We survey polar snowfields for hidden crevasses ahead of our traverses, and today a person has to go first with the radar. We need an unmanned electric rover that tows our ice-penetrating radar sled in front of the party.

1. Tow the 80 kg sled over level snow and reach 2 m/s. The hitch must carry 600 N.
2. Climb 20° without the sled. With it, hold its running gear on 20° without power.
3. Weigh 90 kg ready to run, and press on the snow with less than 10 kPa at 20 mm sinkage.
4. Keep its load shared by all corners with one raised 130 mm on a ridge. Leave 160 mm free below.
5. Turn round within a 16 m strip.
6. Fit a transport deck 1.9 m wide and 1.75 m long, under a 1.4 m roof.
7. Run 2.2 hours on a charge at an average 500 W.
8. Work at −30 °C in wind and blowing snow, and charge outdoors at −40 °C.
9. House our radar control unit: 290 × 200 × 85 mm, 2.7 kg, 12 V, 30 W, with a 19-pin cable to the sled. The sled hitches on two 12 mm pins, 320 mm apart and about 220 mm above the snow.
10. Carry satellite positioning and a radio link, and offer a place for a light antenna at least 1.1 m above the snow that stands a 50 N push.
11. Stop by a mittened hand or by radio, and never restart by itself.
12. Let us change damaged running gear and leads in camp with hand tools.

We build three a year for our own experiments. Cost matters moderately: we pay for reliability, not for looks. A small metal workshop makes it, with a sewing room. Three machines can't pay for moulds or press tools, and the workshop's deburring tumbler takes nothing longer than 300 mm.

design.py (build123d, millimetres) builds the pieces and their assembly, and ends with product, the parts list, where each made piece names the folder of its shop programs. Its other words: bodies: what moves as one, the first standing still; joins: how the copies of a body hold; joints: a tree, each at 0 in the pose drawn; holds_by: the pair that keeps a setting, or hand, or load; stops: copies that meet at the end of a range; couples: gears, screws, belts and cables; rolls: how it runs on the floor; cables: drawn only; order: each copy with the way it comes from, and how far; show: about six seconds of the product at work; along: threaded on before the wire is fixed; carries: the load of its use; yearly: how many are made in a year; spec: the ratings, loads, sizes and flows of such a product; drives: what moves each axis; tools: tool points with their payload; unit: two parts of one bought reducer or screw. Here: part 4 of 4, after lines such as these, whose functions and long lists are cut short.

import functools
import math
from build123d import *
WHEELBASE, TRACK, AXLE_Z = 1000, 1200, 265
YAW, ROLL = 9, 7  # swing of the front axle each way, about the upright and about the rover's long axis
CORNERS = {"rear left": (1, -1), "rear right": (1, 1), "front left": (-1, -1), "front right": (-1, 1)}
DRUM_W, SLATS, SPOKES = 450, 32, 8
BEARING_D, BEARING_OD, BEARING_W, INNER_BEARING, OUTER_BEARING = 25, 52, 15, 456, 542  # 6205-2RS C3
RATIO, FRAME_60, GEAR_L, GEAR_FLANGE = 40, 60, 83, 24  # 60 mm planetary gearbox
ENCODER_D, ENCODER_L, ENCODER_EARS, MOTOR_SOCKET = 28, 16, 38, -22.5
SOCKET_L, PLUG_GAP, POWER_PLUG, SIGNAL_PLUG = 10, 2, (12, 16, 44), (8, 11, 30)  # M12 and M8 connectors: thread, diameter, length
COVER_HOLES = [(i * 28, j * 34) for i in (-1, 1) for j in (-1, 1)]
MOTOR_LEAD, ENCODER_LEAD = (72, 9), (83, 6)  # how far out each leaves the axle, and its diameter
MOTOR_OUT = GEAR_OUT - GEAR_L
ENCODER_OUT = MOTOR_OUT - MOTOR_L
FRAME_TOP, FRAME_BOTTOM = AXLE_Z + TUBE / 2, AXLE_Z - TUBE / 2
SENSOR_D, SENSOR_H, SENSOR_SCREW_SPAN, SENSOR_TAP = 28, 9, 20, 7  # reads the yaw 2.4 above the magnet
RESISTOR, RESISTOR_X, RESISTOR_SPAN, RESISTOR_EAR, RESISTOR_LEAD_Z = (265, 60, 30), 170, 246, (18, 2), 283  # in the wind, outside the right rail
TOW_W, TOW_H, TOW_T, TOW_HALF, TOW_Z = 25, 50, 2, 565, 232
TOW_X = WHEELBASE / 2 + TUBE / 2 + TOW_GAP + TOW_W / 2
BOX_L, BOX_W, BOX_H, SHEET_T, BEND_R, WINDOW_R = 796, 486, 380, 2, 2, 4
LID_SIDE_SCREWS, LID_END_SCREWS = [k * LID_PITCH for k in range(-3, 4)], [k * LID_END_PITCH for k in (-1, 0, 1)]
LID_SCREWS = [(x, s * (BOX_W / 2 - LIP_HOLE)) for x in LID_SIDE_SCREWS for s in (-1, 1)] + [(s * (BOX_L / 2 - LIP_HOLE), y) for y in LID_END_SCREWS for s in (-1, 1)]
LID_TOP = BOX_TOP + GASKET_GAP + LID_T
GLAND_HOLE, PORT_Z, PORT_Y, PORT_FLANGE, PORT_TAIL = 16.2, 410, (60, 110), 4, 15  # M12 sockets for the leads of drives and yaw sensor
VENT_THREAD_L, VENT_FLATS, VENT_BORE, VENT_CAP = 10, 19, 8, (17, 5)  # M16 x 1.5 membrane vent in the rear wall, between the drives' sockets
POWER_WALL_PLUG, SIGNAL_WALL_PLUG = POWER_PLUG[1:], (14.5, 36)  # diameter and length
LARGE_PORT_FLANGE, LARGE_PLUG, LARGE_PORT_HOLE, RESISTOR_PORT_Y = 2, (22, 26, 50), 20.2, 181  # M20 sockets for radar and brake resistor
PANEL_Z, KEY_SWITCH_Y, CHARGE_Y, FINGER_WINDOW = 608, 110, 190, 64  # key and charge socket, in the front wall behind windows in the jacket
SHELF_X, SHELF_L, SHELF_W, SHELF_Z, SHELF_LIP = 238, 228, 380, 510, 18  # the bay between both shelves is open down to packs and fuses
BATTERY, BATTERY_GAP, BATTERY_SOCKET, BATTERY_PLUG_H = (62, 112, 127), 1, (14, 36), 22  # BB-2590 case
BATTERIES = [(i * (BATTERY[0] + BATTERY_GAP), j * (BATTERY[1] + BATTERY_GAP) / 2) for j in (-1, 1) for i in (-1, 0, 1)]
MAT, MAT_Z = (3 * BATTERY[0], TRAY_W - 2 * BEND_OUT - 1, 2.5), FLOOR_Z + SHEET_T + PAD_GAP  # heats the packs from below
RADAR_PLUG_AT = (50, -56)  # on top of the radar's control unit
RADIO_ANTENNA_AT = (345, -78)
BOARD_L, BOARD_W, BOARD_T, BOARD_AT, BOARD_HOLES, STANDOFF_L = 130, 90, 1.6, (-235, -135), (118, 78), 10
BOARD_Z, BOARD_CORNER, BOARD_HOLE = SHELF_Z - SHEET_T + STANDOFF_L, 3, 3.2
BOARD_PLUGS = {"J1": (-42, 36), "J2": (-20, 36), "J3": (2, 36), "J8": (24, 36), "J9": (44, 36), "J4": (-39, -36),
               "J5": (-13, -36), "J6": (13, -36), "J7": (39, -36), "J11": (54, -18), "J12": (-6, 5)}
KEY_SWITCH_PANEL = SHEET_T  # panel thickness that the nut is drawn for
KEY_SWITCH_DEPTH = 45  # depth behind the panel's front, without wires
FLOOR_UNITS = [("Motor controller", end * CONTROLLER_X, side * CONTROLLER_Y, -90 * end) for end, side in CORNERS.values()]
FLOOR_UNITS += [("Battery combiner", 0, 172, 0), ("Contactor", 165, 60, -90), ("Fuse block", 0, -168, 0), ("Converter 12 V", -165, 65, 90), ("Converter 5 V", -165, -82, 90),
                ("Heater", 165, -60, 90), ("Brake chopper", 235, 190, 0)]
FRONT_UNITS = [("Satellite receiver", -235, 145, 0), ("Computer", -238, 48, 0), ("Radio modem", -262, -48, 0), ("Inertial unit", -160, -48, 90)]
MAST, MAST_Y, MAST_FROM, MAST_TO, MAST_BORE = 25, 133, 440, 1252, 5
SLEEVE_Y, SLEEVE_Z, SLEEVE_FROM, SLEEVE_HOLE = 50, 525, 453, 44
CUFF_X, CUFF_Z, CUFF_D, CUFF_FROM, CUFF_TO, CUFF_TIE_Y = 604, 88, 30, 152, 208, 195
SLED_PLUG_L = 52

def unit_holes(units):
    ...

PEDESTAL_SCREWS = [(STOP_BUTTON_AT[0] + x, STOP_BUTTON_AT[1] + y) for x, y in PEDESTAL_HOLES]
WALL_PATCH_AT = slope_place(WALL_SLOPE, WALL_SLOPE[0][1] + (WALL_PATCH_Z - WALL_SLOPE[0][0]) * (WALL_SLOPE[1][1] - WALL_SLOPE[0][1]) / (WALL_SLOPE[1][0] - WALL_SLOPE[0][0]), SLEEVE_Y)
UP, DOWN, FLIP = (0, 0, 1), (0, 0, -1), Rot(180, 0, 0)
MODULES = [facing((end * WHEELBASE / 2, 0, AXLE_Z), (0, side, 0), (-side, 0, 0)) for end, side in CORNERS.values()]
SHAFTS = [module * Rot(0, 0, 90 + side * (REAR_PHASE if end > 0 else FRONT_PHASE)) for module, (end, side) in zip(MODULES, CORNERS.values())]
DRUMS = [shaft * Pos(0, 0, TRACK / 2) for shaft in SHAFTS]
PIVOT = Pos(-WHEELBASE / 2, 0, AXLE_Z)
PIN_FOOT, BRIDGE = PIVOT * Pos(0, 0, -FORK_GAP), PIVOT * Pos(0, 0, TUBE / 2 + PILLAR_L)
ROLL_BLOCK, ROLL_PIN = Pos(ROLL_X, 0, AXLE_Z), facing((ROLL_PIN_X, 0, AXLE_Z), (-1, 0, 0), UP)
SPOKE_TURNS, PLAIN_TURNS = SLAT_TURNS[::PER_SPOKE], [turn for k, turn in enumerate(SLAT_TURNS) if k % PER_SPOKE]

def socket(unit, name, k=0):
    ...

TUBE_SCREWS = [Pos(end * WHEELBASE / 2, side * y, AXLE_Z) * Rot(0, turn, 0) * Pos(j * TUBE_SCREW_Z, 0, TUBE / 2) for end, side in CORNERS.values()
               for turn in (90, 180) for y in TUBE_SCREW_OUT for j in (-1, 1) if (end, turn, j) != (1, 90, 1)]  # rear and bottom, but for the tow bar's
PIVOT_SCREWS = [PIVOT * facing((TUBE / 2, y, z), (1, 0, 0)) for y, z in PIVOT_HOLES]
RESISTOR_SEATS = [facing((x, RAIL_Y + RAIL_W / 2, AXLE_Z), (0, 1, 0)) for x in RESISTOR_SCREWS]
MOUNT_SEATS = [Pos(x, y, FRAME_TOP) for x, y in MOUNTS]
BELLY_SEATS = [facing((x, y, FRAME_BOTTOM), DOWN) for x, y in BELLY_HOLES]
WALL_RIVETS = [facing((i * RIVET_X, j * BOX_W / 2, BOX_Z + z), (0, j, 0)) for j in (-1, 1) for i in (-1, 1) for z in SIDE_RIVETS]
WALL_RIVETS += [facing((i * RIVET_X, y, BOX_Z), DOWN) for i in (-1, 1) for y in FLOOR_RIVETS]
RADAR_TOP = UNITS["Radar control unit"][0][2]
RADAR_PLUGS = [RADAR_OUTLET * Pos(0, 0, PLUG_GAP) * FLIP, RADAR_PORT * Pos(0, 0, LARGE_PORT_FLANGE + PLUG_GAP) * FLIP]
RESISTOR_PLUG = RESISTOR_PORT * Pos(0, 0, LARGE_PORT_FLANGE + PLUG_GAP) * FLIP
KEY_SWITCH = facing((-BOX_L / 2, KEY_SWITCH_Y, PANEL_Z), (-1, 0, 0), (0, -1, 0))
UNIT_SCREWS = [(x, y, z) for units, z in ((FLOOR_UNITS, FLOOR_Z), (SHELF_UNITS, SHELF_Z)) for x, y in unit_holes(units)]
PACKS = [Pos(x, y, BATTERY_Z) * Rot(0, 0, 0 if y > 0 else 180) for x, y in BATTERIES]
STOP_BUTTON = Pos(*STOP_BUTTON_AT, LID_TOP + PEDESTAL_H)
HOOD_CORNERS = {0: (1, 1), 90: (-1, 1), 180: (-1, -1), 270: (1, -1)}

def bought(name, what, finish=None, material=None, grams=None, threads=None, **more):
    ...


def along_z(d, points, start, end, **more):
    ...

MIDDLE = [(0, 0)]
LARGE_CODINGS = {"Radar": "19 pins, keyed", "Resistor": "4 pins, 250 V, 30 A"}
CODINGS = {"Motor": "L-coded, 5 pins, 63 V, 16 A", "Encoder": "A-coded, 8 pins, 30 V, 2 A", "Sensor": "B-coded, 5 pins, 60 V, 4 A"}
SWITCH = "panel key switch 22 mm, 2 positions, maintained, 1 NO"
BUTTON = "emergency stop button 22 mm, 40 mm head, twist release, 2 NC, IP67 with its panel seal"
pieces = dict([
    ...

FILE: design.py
    *[bought(name, "hex lock nut M20x1.5, 24 across flats, 3 high", "nickel", "brass", 4.7, along_z(20, MIDDLE, 0, 3, pitch=1.5)) for name in ("Charge nut", "Large socket nut")],
    *[bought(f"{name} socket", f"sealed circular panel socket M20, {kind}", "#3f4630 paint", "aluminium", 25, along_z(20, MIDDLE, 0, -PORT_TAIL, male=True, pitch=1.5)
             + along_z(LARGE_PLUG[0], MIDDLE, LARGE_PORT_FLANGE + PLUG_GAP, LARGE_PORT_FLANGE + SOCKET_L, male=True, pitch=1)) for name, kind in LARGE_CODINGS.items()],
    *[bought(f"{name} plug", f"sealed circular cable plug 26 mm, {kind}", "#3f4630 paint", "aluminium", 45, along_z(LARGE_PLUG[0], MIDDLE, 0, PLUG_GAP - SOCKET_L, pitch=1))
      for name, kind in LARGE_CODINGS.items()],
    *[bought(name, "hex lock nut M16x1.5, 19 across flats, 2.8 high", "nickel", "brass", 2.7, along_z(16, MIDDLE, 0, 2.8, pitch=1.5)) for name in ("Gland nut", "Socket nut", "Vent nut")],
    bought("Box vent", "screw-in pressure vent M16x1.5 with PTFE membrane and silicone O-ring, IP68, 4 l/min at 7 kPa, to -50 C", "black plastic", "pa66", 4,
           along_z(16, MIDDLE, 0, -VENT_THREAD_L, male=True, pitch=1.5)),
    *[bought(f"{name} socket", f"circular connector M12 {kind}, panel, front mount", "nickel", "brass", 21,
             along_z(16, MIDDLE, 0, -PORT_TAIL, male=True, pitch=1.5) + along_z(12, MIDDLE, PORT_FLANGE, PORT_FLANGE - 9, pitch=1)) for name, kind in CODINGS.items()],
    *[bought(f"{name} wall plug", f"shielded cable plug M12 {kind}, straight", "nickel", "brass", 28, along_z(12, MIDDLE, 0, -8.5, male=True, pitch=1)) for name, kind in CODINGS.items()],
    bought("Antenna nut", "hexagon jam nut 5/8-11, stainless", "stainless steel", "stainless steel", 22, along_z(15.875, MIDDLE, 0, 9.5, pitch=2.309)),
    bought("Slot nut", "T-slot nut for 25 mm profile, M5, slide-in, steel", "zinc steel", "zinc steel", 5.5, along_z(5, MIDDLE, 0, -3.4)),
    *[bought(name, what, "stainless steel") for name, what in {
        "Spoke screw": "ISO7380 M5x16", "Disc screw": "ISO10642 M5x16", "Rim screw": "ISO7380 M4x14", "Rim nut": "ISO10511 M4",
        "Tube screw": "ISO7380 M6x12", "Gearbox screw": "ISO4762 M5x65", "Motor screw": "ISO4762 M5x16", "Encoder screw": "ISO4762 M3x8", "Block screw": "ISO4762 M6x25",
        "Fork screw": "ISO7380 M8x20", "Fork dowel": "ISO2338 10x24", "Pin dowel": "ISO2338 4x16", "Pivot washer": "ISO7089 M16",
        "Roll washer": "ISO7089 M16", "Roll nut": "ISO7040 M16", "Roll stop nut": "ISO7040 M8", "Resistor screw": "ISO7380 M6x20",
        "Pivot block screw": "ISO7380 M6x12", "Yaw stop nut": "ISO7040 M8", "Belly screw": "ISO7380 M6x20", "Tow screw": "ISO7380 M6x50", "Eye washer": "ISO7089 M8",
        "Eye nut": "ISO7040 M8", "Lid nut": "CLINCH M5", "Lid screw": "ISO7380 M5x10", "Unit nut": "CLINCH M4", "Unit screw": "ISO4762 M4x8",
        "Post screw": "ISO7380 M6x16", "Shelf screw": "ISO7380 M6x16", "Bar screw": "ISO7380 M6x16", "Standoff": "STANDOFF M3x10", "Board screw": "ISO4762 M3x8",
        "Cover screw": "ISO7380 M4x10", "Bridge screw": "ISO7380 M4x10", "Sensor screw": "ISO4762 M3x8", "Pedestal screw": "ISO4762 M4x8",
        "Backing screw": "ISO7380 M5x12", "Mast washer": "ISO7089 M5", "Mast screw": "ISO4762 M5x55"}.items()],
    bought("End screw", "ISO7380 M8x25", "blackened steel"),
    bought("Pivot nut", "thin hex lock nut M16 with nylon insert, 24 across flats, 12.4 high, stainless A2", "stainless steel", "stainless steel", 25.6, along_z(16, MIDDLE, 0, 12.4)),
    bought("Pedestal insert", "INSERT M4x8", "brass"),
    bought("Battery", "high-rate lithium-ion battery pack BB-2590, 14.4 V, 14.4 Ah, 40 A, with protection circuit and thermistor", "#4b5238 plastic", "ABS", 1400),
    bought("Motor controller", "brushless motor controller 20 to 80 V, 12 A continuous, peak limit set to 16 A, encoder input, tacho output, 24 V brake output",
           "#27408b paint", "aluminium", 330),
    bought("Battery combiner", "battery combiner for two strings of three packs, 60 V, 80 A, with key-switched isolator relay, 70 A main fuse, four 5 A fuses, pack monitor, "
           "and a charge switch that lets 15 A at most into the packs, from charger or drives, and none below 0 C or above 50.4 V", "black plastic", "PA6-GF30 V0", 650),
    bought("Contactor", "sealed dc contactor 100 A, 60 V, with precharge circuit and auxiliary contact, coil 12 V 4 W", "black plastic", "PA6-GF30 V0", 370),
    bought("Fuse block", "fuse block 58 V with four 20 A fuses, one 40 A fuse and return bar", "black plastic", "PBT-GF30 V0", 240),
    bought("Brake chopper", "brake chopper (shunt regulator) for 48 V drives, set to 54 V, 35 A, with thermal switch input and ready contact", "black anodised aluminium", "aluminium", 200),
    bought("Brake resistor", "aluminium-housed braking resistor 1.8 ohm, 400 W, 1600 W for 40 s, IP65, with thermal switch 120 C", "aluminium", "aluminium", 780),
    bought("Heater", "PTC enclosure heater 30 to 60 V, 100 W, surface 80 C, with thermostat 10 C and thermal fuse", "black anodised aluminium", "aluminium", 300),
    bought("Pack heater", "silicone heating mat on a 1 mm aluminium plate, 48 V, 100 W, surface held under 45 C, with thermostat and thermal fuse", "#a8442c rubber", "aluminium", 190),
    bought("Converter 12 V", "isolated dc converter, 34 to 62 V in, 12 V out, 100 W", "aluminium", "aluminium", 520),
    bought("Converter 5 V", "isolated dc converter, 18 to 72 V in, 5 V out, 30 W", "aluminium", "aluminium", 250),
    bought("Radar control unit", "ground-penetrating radar control unit and logger, 12 V, 30 W", "#c8a51e paint", "aluminium", 2700,
           along_z(LARGE_PLUG[0], [RADAR_PLUG_AT], RADAR_TOP + PLUG_GAP, RADAR_TOP + SOCKET_L, male=True, pitch=1)),
    bought("Computer", "fanless navigation computer, 5 V, 10 W", "dark grey paint", "aluminium", 600),
    bought("Satellite receiver", "GNSS receiver, 12 V, 3 W", "dark grey paint", "aluminium", 280),
    bought("Radio modem", "radio modem 900 MHz with remote stop output, 12 V, 6 W", "grey paint", "aluminium", 260),
    bought("Inertial unit", "inertial measurement unit, three gyros and three accelerometers, 5 V, 0.5 W", "#b3261e paint", "aluminium", 60),
    bought("Satellite antenna", "GNSS survey antenna 150 mm, through-hole stud 5/8-11 with face seal", "white plastic", "ASA", 380,
           along_z(15.875, MIDDLE, 0, -16, male=True, pitch=2.309)),
    bought("Radio antenna", "stub antenna 900 MHz, through-hole stud M16 x 1.5 with face seal", "black plastic", "ASA", 70, along_z(16, MIDDLE, 0, -10, male=True, pitch=1.5)),
    bought("Stop button body", BUTTON, "black plastic", "pa6", 14, along_z(22, MIDDLE, -13, -0.5, male=True, pitch=1.5)),
    bought("Stop button head", BUTTON, "red plastic", "pa6", 14),
    bought("Stop button nut", BUTTON, "grey plastic", "pa6", 4, along_z(22, MIDDLE, -SHEET_T - 6, -SHEET_T, pitch=1.5)),
    bought("Stop button contacts", BUTTON, "grey plastic", "pa6", 28),
    bought("Key switch body", SWITCH, "black plastic", "pa6", 12, along_z(22, MIDDLE, -KEY_SWITCH_PANEL, -16, male=True, pitch=1.5)),
    bought("Key switch key", SWITCH, "chrome", "zinc alloy", 24),
    bought("Key switch nut", SWITCH, "grey plastic", "pa6", 2.5, along_z(22, MIDDLE, -KEY_SWITCH_PANEL, -6.87, pitch=1.5)),
    bought("Key switch contacts", SWITCH, "grey plastic", "pa6", 20),
    bought("Sled plug", "circular cable plug 26 mm, 19 pins, keyed, with dust cap", "#3f4630 paint", "aluminium", 55),
    bought("Mast tie", "cable tie 7.6 x 300, nylon, tail uncut", "black plastic", "pa66", 4, flexible=True),
    bought("Cuff tie", "cable tie 7.6 x 600, nylon, tail uncut", "black plastic", "pa66", 8, flexible=True),
    bought("Mast band", "hook-and-loop cable tie 14 x 200", "black fabric", "fabric", 3, flexible=True),
    bought("Sleeve strap", "hook-and-loop cable tie 14 x 450", "black fabric", "fabric", 6, flexible=True),
    bought("Sleeve band", "hook-and-loop strap 12 x 200, to sew on", "black fabric", "fabric", 3, flexible=True),
])


def of(name, corner=0, each=1):
    """The copies of a piece on one corner, where each corner has so many."""
    return [f"{name}-{corner * each + k + 1}" for k in range(each)]


def every(name, count):
    return of(name, 0, count)


def tube_screws(corner):
    first = sum(6 if k < 2 else 8 for k in range(corner))
    return every("Tube screw", len(TUBE_SCREWS))[first:first + (6 if corner < 2 else 8)]


FIXED = {"Motor bracket": 1, "Gearbox housing": 1, "Gearbox screw": 4, "Motor stator": 1, "Motor screw": 4, "Encoder housing": 1,
         "Encoder screw": 2, "Motor plug": 1, "Encoder plug": 1, "Bearing block": 1, "Block screw": 4,
         "Bearing outer ring": 2, "Bore circlip": 2, "Shaft seal": 1, "Cover gasket": 1, "Cover spacer": len(COVER_HOLES), "Lead cover": 1, "Cover screw": len(COVER_HOLES), "Grommet": 1}
PLAIN_SLATS = len(PLAIN_TURNS)
TURNING = {"Wheel shaft": 1, "Gearbox output": 1, "Bearing inner ring": 2, "Bearing spacer": 1, "Shaft circlip": 1, "Coupling": 1, "Coupling key": 2, "Hub key": 1,
           "Hub": 1, "Hub disc": 1, "End washer": 1, "Lock washer": 1, "End screw": 1, "Spoke screw": 2 * SPOKES, "Disc screw": 2, "Spoke": 2 * SPOKES, "Hoop": 2,
           "Slat": PLAIN_SLATS, "Slat rivet": 4 * PLAIN_SLATS, "Spoke slat": SPOKES, "Rim screw": 4 * SPOKES, "Rim nut": 4 * SPOKES}
ROTOR = {"Motor rotor": 1, "Motor key": 1, "Gearbox input": 1, "Encoder disc": 1}
NUMBERED = list(enumerate(CORNERS))
FLOOR_FEET, FRONT_FEET, FEET = len(unit_holes(FLOOR_UNITS)), len(unit_holes(FLOOR_UNITS + FRONT_UNITS)), len(UNIT_SCREWS)
SIDE_NUTS = 2 * len(LID_SIDE_SCREWS)
SIDES = ["Jacket side-1", "Right jacket side-1"]
SKIRT = ["Jacket rear-1", "Jacket front-1", *SIDES]
RAIL_NUTS = every("Rivet nut", len(MOUNT_SEATS + BELLY_SEATS + RESISTOR_SEATS))


def on_corner(kinds, corner):
    return [copy for name, each in kinds.items() for copy in of(name, corner, each)]


def carrier(corner):
    return "frame" if corner < 2 else "front axle"


def way(place, x=0, y=0, z=1):
    return [round(v, 6) for v in (place * Pos(x, y, z)).position - place.position]


def pairs(first, second, how):
    """Joins, one for each copy of the first list; the second list is gone through again as needed."""
    return [[a, second[k % len(second)], how] for k, a in enumerate(first)]


# Every screw without a lock nut or lock washer goes in with medium thread-locking compound, which no join names
joins = [
    *pairs(every("Rail", 2), ["Rear axle-1"], "weld"), *pairs(every("Rail", 2), ["Cross member-1"], "weld"), *pairs(every("Rail", 2), ["Nose member-1"], "weld"),
    *pairs(every("Roll seat", 2), ["Cross member-1"], "weld"), *pairs(every("Roll seat", 2), ["Nose member-1"], "weld"),
    *pairs(RAIL_NUTS[:-2], every("Rail", 2), "crimp"), *pairs(RAIL_NUTS[-2:], ["Rail-2"], "crimp"),
    *pairs(every("Roll bush", 2) + every("Fork dowel", 4), ["Roll block-1"], "press"), ["Pin dowel-1", "Upper fork plate-1", "press"],
    *pairs(every("Cover gasket", 4), 2 * ["Rear axle-1"] + 2 * ["Front axle-1"], "glue"),
    *pairs(every("Pivot bush", 2), ["Pivot block-1"], "press"),
    *pairs(every("Grommet", 4), every("Lead cover", 4), "snap"),
    ["Yaw magnet-1", "Pivot pin-1", "glue"],
    *[join for c in range(4) for join in (
        *pairs(of("Shaft seal", c), of("Bearing block", c), "press"),
        *pairs(of("Bore circlip", c, 2), of("Bearing block", c), "snap"),
        *pairs(of("Bearing inner ring", c, 2) + of("Hub key", c), of("Wheel shaft", c), "press"),
        *pairs(of("Shaft circlip", c), of("Wheel shaft", c), "snap"),
        *pairs(of("Coupling key", c, 2), of("Gearbox output", c) + of("Wheel shaft", c), "press"),
        *pairs(of("Motor key", c), of("Motor rotor", c), "press"),
        *pairs(of("Gearbox input", c) + of("Encoder disc", c), of("Motor rotor", c), "press"))],
    *[[rivet, name, "crimp"] for k, name in enumerate(every("Slat", 4 * PLAIN_SLATS)) for rivet in of("Slat rivet", k, 4)],  # blind rivets, set through slat and hoop
    *pairs(every("Lid nut", len(LID_SCREWS)), SIDE_NUTS * ["Tub-1"] + len(LID_END_SCREWS) * ["Front wall-1", "Rear wall-1"], "press"),
    *pairs(every("Unit nut", FEET), FLOOR_FEET * ["Tub-1"] + (FRONT_FEET - FLOOR_FEET) * ["Front shelf-1"] + (FEET - FRONT_FEET) * ["Rear shelf-1"], "press"),
    *pairs(every("Standoff", 4), ["Front shelf-1"], "press"), *pairs(every("Pedestal insert", len(PEDESTAL_SCREWS)), ["Stop pedestal-1"], "press"),
    ["Key switch contacts-1", "Key switch body-1", "press"],  # pushed onto the barrel and locked by the carrier's own latch
    *pairs(["Left foam-1", "Right foam-1", "Front foam-1", "Rear foam-1", "Lid foam-1", "Floor foam-1", "Battery pad-1", "Lid gasket-1"],
           ["Tub-1", "Tub-1", "Front wall-1", "Rear wall-1", "Box lid-1", "Tub-1", "Battery tray-1", "Tub-1"], "glue"),
    ["Pack heater-1", "Battery pad-1", "glue"], ["Pedestal gasket-1", "Box lid-1", "glue"],
    *pairs(every("Wall seal", 2), ["Tub-1"], "glue"), ["Wall seal-1", "Front wall-1", "glue"], ["Wall seal-2", "Rear wall-1", "glue"],
    *pairs(every("Battery", len(BATTERIES)), ["Pack heater-1"], "rests"),  # the bars press each pack onto the mat, whose friction holds it sideways
    *pairs(SIDES, ["Jacket front-1"], "sew"), *pairs(SKIRT, ["Zip lower tape-1"], "sew"),
    *pairs([*SIDES, "Wall patch-1", "Rear hem-1", "Valance-1", "Left sleeve-1", "Right sleeve-1"], ["Jacket rear-1"], "sew"),
    *pairs(["Zip upper tape-1", "Hood-1", "Hood hem-1", *every("Corner patch", 4)], ["Hood wall-1"], "sew"), ["Crown patch-1", "Hood-1", "sew"],
    *pairs(["Left sleeve-1", "Cuff-1", "Sleeve band-1"], ["Right sleeve-1"], "sew"), *pairs(every("Axle strap", 2), ["Valance-1"], "sew"),
    ["Belly strap-1", "Jacket side-1", "sew"],  # the hook-and-loop tape at its other end isn't drawn
    *pairs([*every("Axle strap", 2), "Mast band-1", "Sleeve strap-1"], ["Rear axle-1", "Rear axle-1", "Mast-1", "Mast-1"], "tie"),  # closed by hook-and-loop tape
    *pairs(["Mast tie-1", "Cuff tie-1"], ["Mast-1", "Cuff-1"], "tie"),
]


# ---- Order of assembly
REAR, FRONT, RIGHT, LEFT = (1, 0, 0), (-1, 0, 0), (0, 1, 0), (0, -1, 0)


def put(copies, side=None, travel=30, **more):
    step = {"put": [copies] if isinstance(copies, str) else copies, **more}
    return {**step, "from": list(side), "travel": travel} if side else step


def group(name, *steps):
    return {"group": name, "steps": list(steps)}


def by_way(copies, places, travel):
    """A step for each direction in which these fasteners stand."""
    ways = [tuple(way(place)) for place in places]
    return [put([copy for copy, w in zip(copies, ways) if w == side], side, travel) for side in dict.fromkeys(ways)]


def drive_module(c, name):
    outward, inward, keyed = way(MODULES[c]), way(MODULES[c], z=-1), way(SHAFTS[c], 1, 0, 0)
    clips, outer, inner, keys = (of(piece, c, 2) for piece in ("Bore circlip", "Bearing outer ring", "Bearing inner ring", "Coupling key"))
    return [
        group(f"{name} bearings", put(of("Bearing block", c)), put(clips[0], outward, 40), put([outer[1], inner[1]], outward, 40), put(clips[1], outward, 20), put(of("Wheel shaft", c), outward, 160),
              put(of("Bearing spacer", c), inward, 130), put([outer[0], inner[0]], inward, 60), put(of("Shaft circlip", c), inward, 40),
              put(of("Shaft seal", c), outward, 50), put([keys[1], *of("Hub key", c)], keyed, 40)),
        group(f"{name} motor", put(of("Motor stator", c) + of("Motor rotor", c)), put(of("Motor key", c), way(MODULES[c], 1, 0, 0), 40)),
        group(f"{name} drive", put(on_corner({"Gearbox housing": 1, "Gearbox output": 1, "Gearbox input": 1}, c)), put(keys[0], keyed, 40), put(of("Motor bracket", c), outward, 45), put(of("Gearbox screw", c, 4), outward, 100),
              put(of("Coupling", c), outward, 90), put(f"@{name} motor", inward, 40), put(of("Motor screw", c, 4), inward, 120), put(of("Encoder housing", c) + of("Encoder disc", c), inward),
              put(of("Encoder screw", c, 2), inward, 40), put(f"@{name} bearings", outward, 60), put(of("Block screw", c, 4), outward, 150))]


def into_axle(c, name):
    """The drive goes in bare; its leads are plugged on through the hand hole."""
    screws = tube_screws(c)
    return [put(f"@{name} drive", way(MODULES[c]), 360), *by_way(screws, [TUBE_SCREWS[int(copy.split("-")[1]) - 1] for copy in screws], 25),
            *[put(of(plug, c), path=[way(MODULES[c], z=-back), [0, 0, 80]]) for plug, back in (("Motor plug", 30), ("Encoder plug", 12))],
            put(of("Cover gasket", c), UP), put(of("Cover spacer", c, len(COVER_HOLES)), UP), put(of("Lead cover", c), UP), put(of("Grommet", c), UP),
            put(of("Cover screw", c, len(COVER_HOLES)), UP)]

def drum(c, name):
    """The disc's own two screws stay slack until each pair of spokes has been slid into its pocket and screwed."""
    outward, inward, spokes, hoops = way(DRUMS[c]), way(DRUMS[c], z=-1), of("Spoke", c, 2 * SPOKES), of("Hoop", c, 2)
    steps = [put(of("Hub", c)), put(of("Hub disc", c), outward), put(of("Disc screw", c, 2), outward)]
    for k, turn in enumerate(SPOKE_TURNS):
        steps += [*[put(spoke, way(DRUMS[c] * turn, 1, 0, 0), 40) for spoke in spokes[k::SPOKES]], put(of("Spoke screw", c * SPOKES + k, 2), inward, 240)]
    steps += [put(hoops[0], inward), put(hoops[1], outward)]
    for k, turn in enumerate(SPOKE_TURNS, c * SPOKES):
        radial = way(DRUMS[c] * turn, 1, 0, 0)
        steps += [put(of("Spoke slat", k), radial), put(of("Rim screw", k, 4), radial),
                  *[put(of("Rim nut", k, 4)[end::2], path=[way(DRUMS[c] * turn, -15, 0, 0), way(DRUMS[c], z=z)]) for end, z in enumerate((-30, 30))]]
    for k, turn in enumerate(PLAIN_TURNS, c * PLAIN_SLATS):
        radial = way(DRUMS[c] * turn, 1, 0, 0)
        steps += [put(of("Slat", k), radial), put(of("Slat rivet", k, 4), radial)]
    return group(f"{name} drum", *steps)


order = [
    *[step for c, name in NUMBERED for step in (*drive_module(c, name), drum(c, name))],
    group("front axle", put("Front axle-1"), put("Pivot block-1", RIGHT, 520), put("Pivot bush-1", UP), put("Pivot bush-2", DOWN),
          put(every("Pivot block screw", len(PIVOT_SCREWS)), REAR), put(every("Sensor pillar", 2), UP),
          *[step for c, name in NUMBERED[2:] for step in into_axle(c, name)]),
    group("tow bar", put("Tow bar-1"), put(every("Tow eye", 2), REAR, 50), *[put(every(name, 2), FRONT, 50) for name in ("Eye sleeve", "Eye washer", "Eye nut")]),
    *[group(f"{end} wall", put(f"{end.title()} wall-1"), put(every("Lid nut", len(LID_SCREWS))[SIDE_NUTS + k::2], DOWN, 10),
            put(of("Motor socket", 1 - k, 2) + of("Encoder socket", 1 - k, 2), side), put(of("Socket nut", 1 - k, 2) + of("Socket nut", 3 - k, 2), inside), *more)
      for k, (end, side, inside, more) in enumerate((("front", FRONT, REAR, [put(["Sensor socket-1", "Charge socket-1"], FRONT), put(["Socket nut-9", "Charge nut-1"], REAR),
                                                                             put(["Key switch body-1", "Key switch key-1"], FRONT), put("Key switch nut-1", REAR), put("Key switch contacts-1", REAR)]),
                                                     ("rear", REAR, FRONT, [put(["Radar socket-1", "Resistor socket-1", "Box vent-1"], REAR), put([*every("Large socket nut", 2), "Vent nut-1"], FRONT),
                                                                            put("Mast backing-1", FRONT), put(every("Backing screw", 2), REAR)])))],
    group("mast", put("Mast-1"), *[put(nut, DOWN, 200) for nut in every("Slot nut", 4)[::-1]]),
    group("box", put("Tub-1"), put(every("Lid nut", SIDE_NUTS), DOWN, 10), put(every("Unit nut", FLOOR_FEET), DOWN), put("@front wall", FRONT, 40),
          put("@rear wall", REAR, 40), *by_way(every("Wall rivet", len(WALL_RIVETS)), WALL_RIVETS, 20), put(every("Wall seal", 2), in_place="poured"),
          put("Left foam-1", LEFT), put("Right foam-1", RIGHT), put("Front foam-1", FRONT, 50), put("Rear foam-1", REAR), put(every("Mast block", 2), REAR, 40),
          put("@mast", REAR), *[put(every(name, 4), path=[[-80, 0, 0], [0, 0, 300]]) for name in ("Mast washer", "Mast screw")],
          put("Battery tray-1", UP, 400), put(every("Battery post", 4) + of("Shelf post", 1, 4), UP, 420), put(every("Post screw", 8), DOWN), put("Battery pad-1", UP, 400), put("Pack heater-1", UP, 400),
          put([*every("Motor controller", 4), *[f"{name}-1" for name, *_ in FLOOR_UNITS[4:]]], UP, 400), put(every("Unit screw", FLOOR_FEET), UP, 400), put("Floor foam-1", DOWN)),
    group("front shelf", put("Front shelf-1"), put(every("Unit nut", FRONT_FEET)[FLOOR_FEET:] + every("Standoff", 4), DOWN),
          put([f"{name}-1" for name, *_ in FRONT_UNITS] + ["Supervisor board-1"], UP), put(every("Unit screw", FRONT_FEET)[FLOOR_FEET:] + every("Board screw", 4), UP, 100)),
    group("rear shelf", put("Rear shelf-1"), put(every("Unit nut", FEET)[FRONT_FEET:], DOWN), put("Radar control unit-1", UP), put(every("Unit screw", FEET)[FRONT_FEET:], UP, 100),
          put("Radar plug-1", UP)),
    group("stop button", put("Stop pedestal-1"), put(every("Pedestal insert", len(PEDESTAL_SCREWS)), DOWN), put(["Stop button body-1", "Stop button head-1"], UP),
          put("Stop button nut-1", DOWN, 70), put("Stop button contacts-1", DOWN, 70)),
    group("lid", put("Box lid-1"), put("Lid foam-1", UP), put(["Satellite antenna-1", "Radio antenna-1"], UP, 50), put(["Antenna nut-1", "Gland nut-1"], DOWN),
          put("Pedestal gasket-1", UP), put("@stop button", UP), put(every("Pedestal screw", len(PEDESTAL_SCREWS)), DOWN)),
    group("roll block", put("Roll block-1"), put("Roll bush-1", FRONT), put("Roll bush-2", REAR)),
    group("pin", put("Pivot pin-1"), put("Yaw magnet-1", UP)),
    group("sensor", put("Sensor bridge-1"), put("Yaw sensor-1", DOWN), put(every("Sensor screw", 2), UP)),
    group("sleeve", put("Right sleeve-1"), put("Cuff-1", RIGHT, 60), put("Left sleeve-1", LEFT, 60)),
    group("hood", put("Hood wall-1"), put("Hood-1", UP), put("Hood hem-1", DOWN), put("Crown patch-1", UP),
          *[put(copy, (0.707 * i, 0.707 * j, 0)) for copy, (i, j) in zip(every("Corner patch", 4), HOOD_CORNERS.values())]),
    group("jacket", put("Jacket rear-1"), put("Wall patch-1", way(WALL_PATCH_AT)), put("Rear hem-1", REAR), put("@sleeve", REAR, 60), put("Jacket side-1", LEFT), put("Right jacket side-1", RIGHT),
          put("Jacket front-1", FRONT), put("Valance-1", DOWN), put(["Zip lower tape-1", "Zip upper tape-1", "Zip slider-1"], UP), put("@hood", UP)),
    put("Rear axle-1"), put(every("Rail", 2), FRONT), put("Cross member-1", UP, 80), put(every("Roll seat", 2), FRONT), put("Nose member-1", FRONT),
    put(RAIL_NUTS[:4], UP), put(RAIL_NUTS[4:-2], DOWN), put(RAIL_NUTS[-2:], RIGHT), put("Brake resistor-1", RIGHT), put(every("Resistor screw", 2), RIGHT, 50),
    *[put([f"Roll stop stud-{k}", f"Roll stop-{k}"], DOWN, 60) for k in (1, 2)], put(every("Roll stop nut", 2), UP, 50),
    put("Yaw stop nut-1", LEFT, 60), put("Yaw stop nut-2", RIGHT, 60),
    *[put([f"Mount {part}-{k + 1}" for part in ("stud", "rubber", "plate")], UP) for k in range(4)], *[put([f"Yaw stop stud-{k}", f"Yaw stop-{k}"], FRONT) for k in (1, 2)],
    *[step for c, name in NUMBERED[:2] for step in into_axle(c, name)],
    put(every("Tow spacer", 4), REAR), put("@tow bar", REAR), put(every("Tow screw", 4), REAR, 60),
    put("@roll block", UP, 90), put("Roll pin-1", FRONT, 180), put("Roll washer-1", REAR), put("Roll nut-1", REAR),
    *[step for k, (plate, side) in enumerate((("Upper", UP), ("Lower", DOWN))) for step in (put(f"{plate} fork plate-1", side), put(of("Fork dowel", k, 2), side), put(of("Fork screw", k, 4), side))],
    put("Pin dowel-1", UP), put("@front axle", FRONT, 100), put("@pin", UP, 150), put("Pivot washer-1", DOWN), put("Pivot nut-1", DOWN),
    put("@sensor", UP), put(every("Bridge screw", 2), UP),
    put("Belly plate-1", DOWN), put(every("Belly washer", 8), DOWN), put(every("Belly screw", 8), DOWN),
    put("@box", UP), put(every("Shelf post", 4), UP, 410), put(of("Motor wall plug", 0, 2) + of("Encoder wall plug", 0, 2) + ["Radar plug-2", "Resistor plug-1"], REAR),
    put([*of("Motor wall plug", 1, 2), *of("Encoder wall plug", 1, 2), "Sensor wall plug-1"], FRONT), put("@front shelf", UP, 240), put("@rear shelf", UP, 240), put(every("Shelf screw", 8), UP, 240),
    *[put(pack, UP, 400) for pack in every("Battery", 6)], put(every("Battery bar", 2), UP, 270), put(every("Bar screw", 4), UP, 280),
    put("Lid gasket-1", UP), put(every("Lid spacer", len(LID_SCREWS)), UP), put("@lid", UP), put(every("Lid screw", len(LID_SCREWS)), UP),
    put("@jacket", UP, 1260), put([*every("Axle strap", 2), "Belly strap-1"], in_place="tied"), put("Sled plug-1", RIGHT, 60),
    put(["Mast tie-1", "Mast band-1", "Sleeve strap-1", "Sleeve band-1", "Cuff tie-1"], in_place="tied"),
    *[step for c, name in NUMBERED for step in (put(f"@{name} drum", way(DRUMS[c]), 260), *[put(of(piece, c), way(DRUMS[c]), 250) for piece in ("End washer", "Lock washer", "End screw")])],
]


# ---- Cables
def lead(d, colour, corners, moving=0):
    """A cable through corners, bent at 3.5 diameters; its first so many corners ride on the front axle."""
    points = [Vector(p) for p in corners]
    ways = [(b - a).normalized() for a, b in zip(points, points[1:])]
    through = [(0, points[0], ways[0])]
    for k, (point, a, b) in enumerate(zip(points[1:], ways, ways[1:]), 1):
        cut = 3.5 * d * math.tan(math.radians(a.get_angle(b)) / 2)
        through += [(k, point - a * cut, a), (k, point + b * cut, b)] if cut > 0.5 else [(k, point, a)]
    through.append((len(ways), points[-1], ways[-1]))
    return {"d": d, "finish": f"{colour} silicone", "through": [["front axle" if k < moving else "frame", [round(v, 2) for v in at], [round(v, 3) for v in heading]] for k, at, heading in through]}


def header(name):
    return (BOARD_AT[0] + BOARD_PLUGS[name][0], BOARD_AT[1] + BOARD_PLUGS[name][1], BOARD_Z + BOARD_T)


def bridge(d, colour, a, b, z, via=()):
    """Up out of one socket, across at height z, and down into another."""
    return lead(d, colour, [a, *[(x, y, z) for x, y in (a[:2], *via, b[:2])], b])


def riser(d, colour, low, high, gap, z_low, z_high, via=(), then=()):
    """From the floor to a shelf, through the gap round the shelves."""
    return lead(d, colour, [low, *[(x, y, z_low) for x, y in (low[:2], *via, gap)], *[(x, y, z_high) for x, y in (gap, *then, high[:2])], high])


def drive_leads(c, colour, name, start, rise, d, plug, bow):
    """From its plug up through the grommet, and in a slack bow to the wall; and from the wall's socket to the controller."""
    end, side = list(CORNERS.values())[c]
    x, (to_x, y, z), at = end * WHEELBASE / 2, socket("Motor controller", name, c), (MODULES[c] * Pos(start)).position
    slack = (x + end * bow, side * rise, (FRAME_TOP + PORT_Z) / 2)
    outside = [at, (x, side * rise, at.Z), (x, side * rise, FRAME_TOP + 18), slack, (x + end * bow, y, PORT_Z), (end * (BOX_L / 2 + PORT_FLANGE + plug[1]), y, PORT_Z)]
    return [lead(d, colour, outside, 3 * (c > 1)), lead(d, colour, [(end * (BOX_L / 2 - PORT_TAIL), y, PORT_Z), (to_x, y, PORT_Z), (to_x, y, z)])]


def pack_lead(k):
    x, y, z = (PACKS[k] * Pos(*BATTERY_SOCKET, BATTERY[2] + BATTERY_PLUG_H / 2)).position
    to = socket("Battery combiner", k)
    return lead(8, "red", [(x, y + 11, z), (*to[:2], z), to])


def lid_lead(d, colour, below, z, bow, end):
    """Up to height z and round a bow that lets the lid be lifted and unplugged."""
    return lead(d, colour, [*below, (*below[-1][:2], z), (*bow, z), (*end[:2], z), end])


GAP_X, GAP_Y = (SHELF_X + SHELF_L / 2 + BOX_L / 2) / 2, (SHELF_W + BOX_W) / 4
BUTTON_TERMINALS, KEY_TERMINALS = tuple((STOP_BUTTON * Pos(0, 0, -47)).position), (KEY_SWITCH * Pos(0, 0, -KEY_SWITCH_DEPTH)).position
UNIT_PLUG_END, RADAR_PLUG_END, RESISTOR_PLUG_END = ((plug * Pos(0, 0, -LARGE_PLUG[2])).position for plug in (*RADAR_PLUGS, RESISTOR_PLUG))
CHOPPER_OUTLET, MAT_SOCKET, MAT_LEAD_Z = socket("Brake chopper", "resistor"), socket("Battery combiner", "mat"), MAT_Z + MAT[2] / 2
KEY_SOCKET, CHARGE_SOCKET = socket("Battery combiner", "key"), socket("Battery combiner", "charge")
SENSOR_LEAD, TAIL_X = (BRIDGE * Pos(SENSOR_D / 2, 0, -SENSOR_H / 2)).position, PORT_TAIL - BOX_L / 2
BRANCHES = {"rear left": (415, [(190, -190)]), "rear right": (430, [(120, -130), (200, -130)]),
            "front left": (415, [(-190, -190)]), "front right": (430, [(-120, -130), (-202, -130), (-202, 40)])}  # height, and corners on the way
COMMANDS = {"rear left": ("J7", 470, [(223, -GAP_Y)]), "rear right": ("J6", 460, [(250, -GAP_Y)]),
            "front left": ("J4", 442, []), "front right": ("J5", 452, [(-248, 20)])}  # header, height, and corners on the way

# Rails. Drives: 43 V (50 V full) from two strings of three 40 A packs, 80 A at most, by combiner (isolator, 70 A fuse), precharging contactor and fuse block (four 20 A fuses).
# Four wheels at 82 rpm draw 40 A at 40 N m and 62 A at 60 N m. The key switch closes the combiner's isolator.
# The three 9 mm leads of this rail are single cores of 16 mm2, plus and return; every other lead carries its own return.
# Charge: 50.4 V, 15 A, from the front wall's socket to the combiner, whose pack monitor reports voltage, current and temperature to the computer.
# Heaters: a 100 W mat under the packs and 100 W for the box's air, each under its thermostat and fused 5 A in the combiner, ahead of its charge switch.
# On the charger both run, and lift the box 50 degrees above the air; with the key on, the packs feed the mat alone, 38 degrees with the electronics' 53 W.
# Braking: the controllers brake with 12 A at most, 1570 W in all. What the combiner's charge switch refuses lifts the rail to 54 V, where the chopper
# (40 A fuse, on the controllers' side of the contactor) burns it in the resistor outside the box: 30 A, 1620 W, by a 2 x 4 + 2 x 0.5 mm2 lead.
# When the resistor's thermal switch opens, the chopper's ready contact (J12) has the board stop the rover and apply its brakes until it has cooled.
# 12 V, 8 A: isolated converter, fused 5 A in the combiner ahead of the contactor; it feeds radar unit, receiver, modem, supervisor board and contactor coil.
# 5 V, 6 A: isolated converter, likewise; it feeds the computer, and through that the inertial unit.
# Each motor (0.106 N m/A, gearbox 90%) takes 10.5 A for 40 N m and 15.7 A for 60 N m, and turns its wheel at 90 and 86 rpm there on 43 V.
# Its lead, 3 x 2.5 + 2 x 0.5 mm2 with 16 A plugs, brings the phases and the brake's 24 V from its controller (12 A, limited to 16 A).
# Its encoder has an eight-core lead to the same controller, which gives it 5 V. There are no fans.
# Each controller takes speed, direction and enable from board headers J4 to J7, and gives back fault and the encoder's tacho pulses.
# Steering: the board reads the yaw sensor on J11 (5 V), and sets the four wheel speeds to hold the angle that the computer asks.
# Straight ahead is 2.5 V within 0.3 V as built; its exact value is taught as the middle between both yaw stops.
# Stop: the coil (J9) is fed through the stop button (J8) and returns through two transistors, one held on by the modem (J3), one by the board's
# microcontroller, whose watchdog lets it go, and through the self-holding contact of a relay beside the coil. Any stop drops that relay, and the board reads
# which it was. Only a fresh pulse, on the operator's reset and with all speeds at zero, picks it up again. The controllers' enable runs through the relay's other
# contact and the contactor's auxiliary one (J9), so it waits for the precharge. Without enable or supply the springs apply all four brakes, 52 N m a wheel,
# which hold rover and sled on 20 degrees. The computer talks to the board on J2; J1 is its supply.
# Board plugs that differ in their pins differ in series or ways: J1 is JST VH 2; J8, J2, J9 and J4 to J7 are XH 2, 3, 4 and 6; J3, J11 and J12 are PH 2, 3 and 4.
# Radar: a short lead joins the control unit to the rear wall's socket; the towed cable has a plug at each end, and both pass the sleeve.
# Inside the box the leads are laced to the posts, which isn't drawn
cables = [
    *[pack_lead(k) for k in range(len(BATTERIES))],
    bridge(9, "red", socket("Battery combiner", "main"), socket("Contactor", "in"), 450),
    bridge(9, "red", socket("Contactor", "out"), socket("Fuse block", "in"), 450, [(173, -146)]),
    bridge(9, "black", socket("Battery combiner", "return"), socket("Fuse block", "return"), 468, [(190, 188), (190, -146)]),
    *[bridge(7, "red", socket("Fuse block", name), socket("Motor controller", "supply", c), *BRANCHES[name]) for c, name in NUMBERED],
    *[cable for c in range(4) for cable in drive_leads(c, "orange", "motor", (0, MOTOR_SOCKET, ENCODER_OUT - PLUG_GAP - POWER_PLUG[2]), *MOTOR_LEAD, POWER_WALL_PLUG, 10)],
    *[cable for c in range(4) for cable in drive_leads(c, "green", "feedback", (0, 0, ENCODER_OUT - ENCODER_L - PLUG_GAP - SIGNAL_PLUG[2]), *ENCODER_LEAD, SIGNAL_WALL_PLUG, 22)],
    *[riser(4, "grey", socket("Motor controller", "command", c), header(plug), (header(plug)[0], -GAP_Y), z, 560, via) for c, name in NUMBERED for plug, z, via in [COMMANDS[name]]],
    lead(4, "grey", [SENSOR_LEAD, SENSOR_LEAD + (20, 0, 0), (-466, 0, 370), (-468, 0, PORT_Z), (-BOX_L / 2 - PORT_FLANGE - SIGNAL_WALL_PLUG[1], 0, PORT_Z)], 2),
    lead(4, "grey", [(TAIL_X, 0, PORT_Z), (-364, 0, PORT_Z), (-364, 0, 584), (-364, header("J11")[1], 584), (*header("J11")[:2], 584), header("J11")]),
    lead(7, "red", [(TAIL_X, CHARGE_Y, PANEL_Z), (-357, CHARGE_Y, PANEL_Z), (-357, 214, 430), (-60, 214, 430), (*CHARGE_SOCKET[:2], 430), CHARGE_SOCKET]),
    lead(4, "yellow", [KEY_TERMINALS, (-335, KEY_SWITCH_Y, PANEL_Z), (-335, 230, PANEL_Z), (-335, 230, 445), (-70, 230, 445), (*KEY_SOCKET[:2], 445), KEY_SOCKET]),
    bridge(4, "grey", socket("Battery combiner", "data"), socket("Computer", "battery"), 605, [(-130, 188)]),
    bridge(5, "red", socket("Battery combiner", "heater"), socket("Heater", "supply"), 425, [(46, 210), (126, 210), (126, -60)]),
    lead(4, "red", [MAT_SOCKET, (*MAT_SOCKET[:2], 437), (70, 222, 437), (112, 222, 437), (112, 0, 437), (112, 0, MAT_LEAD_Z), (MAT[0] / 2, 0, MAT_LEAD_Z)]),
    bridge(9, "red", socket("Fuse block", "chopper"), socket("Brake chopper", "supply"), 448, [(207, -190)]),
    lead(9, "red", [CHOPPER_OUTLET, (*CHOPPER_OUTLET[:2], PORT_Z), (-TAIL_X, RESISTOR_PORT_Y, PORT_Z)]),
    lead(9, "red", [RESISTOR_PLUG_END, *[(x, RESISTOR_PORT_Y, z) for x, z in ((486, PORT_Z), (486, 350), (430, RESISTOR_LEAD_Z), (RESISTOR_X + RESISTOR[0] / 2 - RESISTOR_EAR[0], RESISTOR_LEAD_Z))]]),
    bridge(4, "yellow", socket("Brake chopper", "status"), header("J12"), 618),
    bridge(5, "red", socket("Battery combiner", "12 V"), socket("Converter 12 V", "in"), 435),
    bridge(5, "red", socket("Battery combiner", "5 V"), socket("Converter 5 V", "in"), 452, [(-128, 125), (-128, -20)]),
    riser(4, "yellow", socket("Contactor", "coil"), header("J9"), (-150, -GAP_Y), 480, 575, [(165, -GAP_Y)]),
    riser(5, "red", socket("Converter 12 V", "radar"), socket("Radar control unit", "supply"), (154, GAP_Y), 482, 635, [(-175, GAP_Y)]),
    riser(4, "red", socket("Converter 12 V", "radio"), socket("Radio modem", "supply"), (-310, GAP_Y), 472, 614),
    riser(4, "red", socket("Converter 12 V", "receiver"), socket("Satellite receiver", "supply"), (-271, GAP_Y), 462, 585),
    riser(4, "red", socket("Converter 12 V", "board"), header("J1"), (-GAP_X, -99), 462, 570),
    riser(5, "red", socket("Converter 5 V", "computer"), socket("Computer", "supply"), (-GAP_X, 48), 474, 600),
    bridge(5, "blue", socket("Computer", "radar"), socket("Radar control unit", "data"), 630, [(-130, -GAP_Y), (154, -GAP_Y)]),
    bridge(4, "grey", socket("Computer", "imu"), socket("Inertial unit", "data"), 595),
    bridge(4, "grey", socket("Computer", "receiver"), socket("Satellite receiver", "data"), 595),
    bridge(4, "grey", socket("Computer", "radio"), socket("Radio modem", "data"), 595),
    bridge(4, "grey", socket("Computer", "board"), header("J2"), 600),
    bridge(4, "yellow", socket("Radio modem", "stop"), header("J3"), 576),
    lid_lead(4, "yellow", [header("J8")], 648, (-140, 100), BUTTON_TERMINALS),
    lid_lead(5, "black", [socket("Satellite receiver", "antenna")], 662, (-340, 70), (0, 0, LID_TOP - 16)),
    lid_lead(5, "black", [socket("Radio modem", "antenna")], 674, (-340, -130), (*RADIO_ANTENNA_AT, LID_TOP - 10)),
    lead(9, "black", [UNIT_PLUG_END, (UNIT_PLUG_END.X, SLEEVE_Y, 682), (350, SLEEVE_Y, 682), (350, SLEEVE_Y, SLEEVE_Z), (-TAIL_X, SLEEVE_Y, SLEEVE_Z)]),
    lead(9, "black", [RADAR_PLUG_END, (500, SLEEVE_Y, SLEEVE_Z), (562, SLEEVE_Y, 430), (604, SLEEVE_Y, 280), (614, SLEEVE_Y, 200),
                      (CUFF_X, SLEEVE_Y, CUFF_Z), (CUFF_X, CUFF_TO - SLED_PLUG_L, CUFF_Z)]),  # the length that reaches the sled lies coiled in the sleeve
]

WHEEL_TORQUE, PEAK_TORQUE, WHEEL_RPM, TOWED_KG, RIM_FORCE = 40, 60, 82, 80, 600

product = {
    "name": "Polar radar rover",
    "yearly": 3,
    "pieces": pieces,
    "bodies": {
        "frame": ["Rear axle-1"],
        "fork": ["Roll block-1", *every("Roll bush", 2), "Upper fork plate-1", "Lower fork plate-1", *every("Fork dowel", 4), *every("Fork screw", 8),
                 "Pin dowel-1", "Pivot pin-1", "Yaw magnet-1", "Pivot washer-1", "Pivot nut-1"],
        "front axle": ["Front axle-1", "Pivot block-1", *every("Pivot bush", 2), *every("Pivot block screw", len(PIVOT_SCREWS)),
                       "Sensor bridge-1", "Yaw sensor-1", *every("Sensor pillar", 2), *every("Sensor screw", 2), *every("Bridge screw", 2),
                       *[copy for c in (2, 3) for copy in on_corner(FIXED, c) + tube_screws(c)]],
        **{f"{name} wheel": on_corner(TURNING, c) for c, name in NUMBERED},
        **{f"{name} rotor": on_corner(ROTOR, c) for c, name in NUMBERED},
        "stop button": ["Stop button head-1"],
        "key": ["Key switch key-1"],
    },
    "joins": joins,
    "joints": [
        {"name": "axle roll", "type": "hinge", "on": "frame", "moves": "fork", "at": list(ROLL_BLOCK.position), "axis": list(REAR), "range": [-ROLL, ROLL], "holds_by": "load"},
        {"name": "yaw", "type": "hinge", "on": "fork", "moves": "front axle", "at": list(PIVOT.position), "axis": list(UP), "range": [-YAW, YAW], "holds_by": "load"},
        *[{"name": f"{name} {part}", "type": "hinge", "on": carrier(c), "moves": f"{name} {part}", "at": list((MODULES[c] * Pos(0, 0, at)).position), "axis": list(LEFT)}
          for c, name in NUMBERED for part, at in (("wheel", OUTER_BEARING), ("rotor", MOTOR_OUT))],
        {"name": "stop button", "type": "slide", "on": "frame", "moves": "stop button",
         "at": list((STOP_BUTTON * Pos(0, 0, 39)).position), "axis": list(DOWN), "range": [0, 5]},
        {"name": "key switch", "type": "hinge", "on": "frame", "moves": "key", "at": list(KEY_SWITCH.position), "axis": list(FRONT), "range": [-90, 0]},
    ],
    "stops": [{"joint": "yaw", "at": YAW, "between": ["Front axle-1", "Yaw stop-1"]}, {"joint": "yaw", "at": -YAW, "between": ["Front axle-1", "Yaw stop-2"]},
              {"joint": "axle roll", "at": -ROLL, "between": ["Lower fork plate-1", "Roll stop-1"]}, {"joint": "axle roll", "at": ROLL, "between": ["Lower fork plate-1", "Roll stop-2"]}],
    "couples": [{"follows": f"{name} rotor", "drive": f"{name} wheel", "ratio": RATIO, "between": of("Gearbox input", c) + of("Gearbox output", c), "unit": True} for c, name in NUMBERED],
    "drives": [{"joint": f"{name} wheel", "by": of("Motor stator", c) + of("Motor rotor", c), "rated": WHEEL_TORQUE, "peak": PEAK_TORQUE, "speed": 6 * WHEEL_RPM, "brake": True} for c, name in NUMBERED],
    "rolls": {"along": list(FRONT), "wheels": [[f"{name} wheel", *of("Spoke slat", c, SPOKES), *of("Slat", c, PLAIN_SLATS)] for c, name in NUMBERED]},
    "tools": [{"on": "Tow bar-1", "at": [TOW_X, 0, TOW_Z], "payload_kg": TOWED_KG}],  # the sled is towed on the snow, not carried
    "carries": [{"on": every("Tow eye", 2), "newtons": RIM_FORCE, "way": list(REAR)}],
    "cables": cables,
    "order": order,
    "show": [
        {"move": {"roll": 700}, "seconds": 1.5},
        {"move": {"roll": 1300, "yaw": YAW}, "seconds": 1.2, "steady": True},
        {"move": {"roll": 2200, "yaw": -YAW}, "seconds": 1.8, "steady": True},
        {"move": {"roll": 2900, "yaw": 0}, "seconds": 1.5},
    ],
    "spec": {"grams": 90000, "size": [None, TRACK + DRUM_W, MAST_TO], "volts": 43, "watts": 500, "run_hours": 2.2, "hot": {"Heater-1": 80, "Pack heater-1": 45, "Brake resistor-1": 120},
             "loads": [{"joint": f"{name} wheel", "newton_metres": WHEEL_TORQUE} for name in CORNERS]},
}
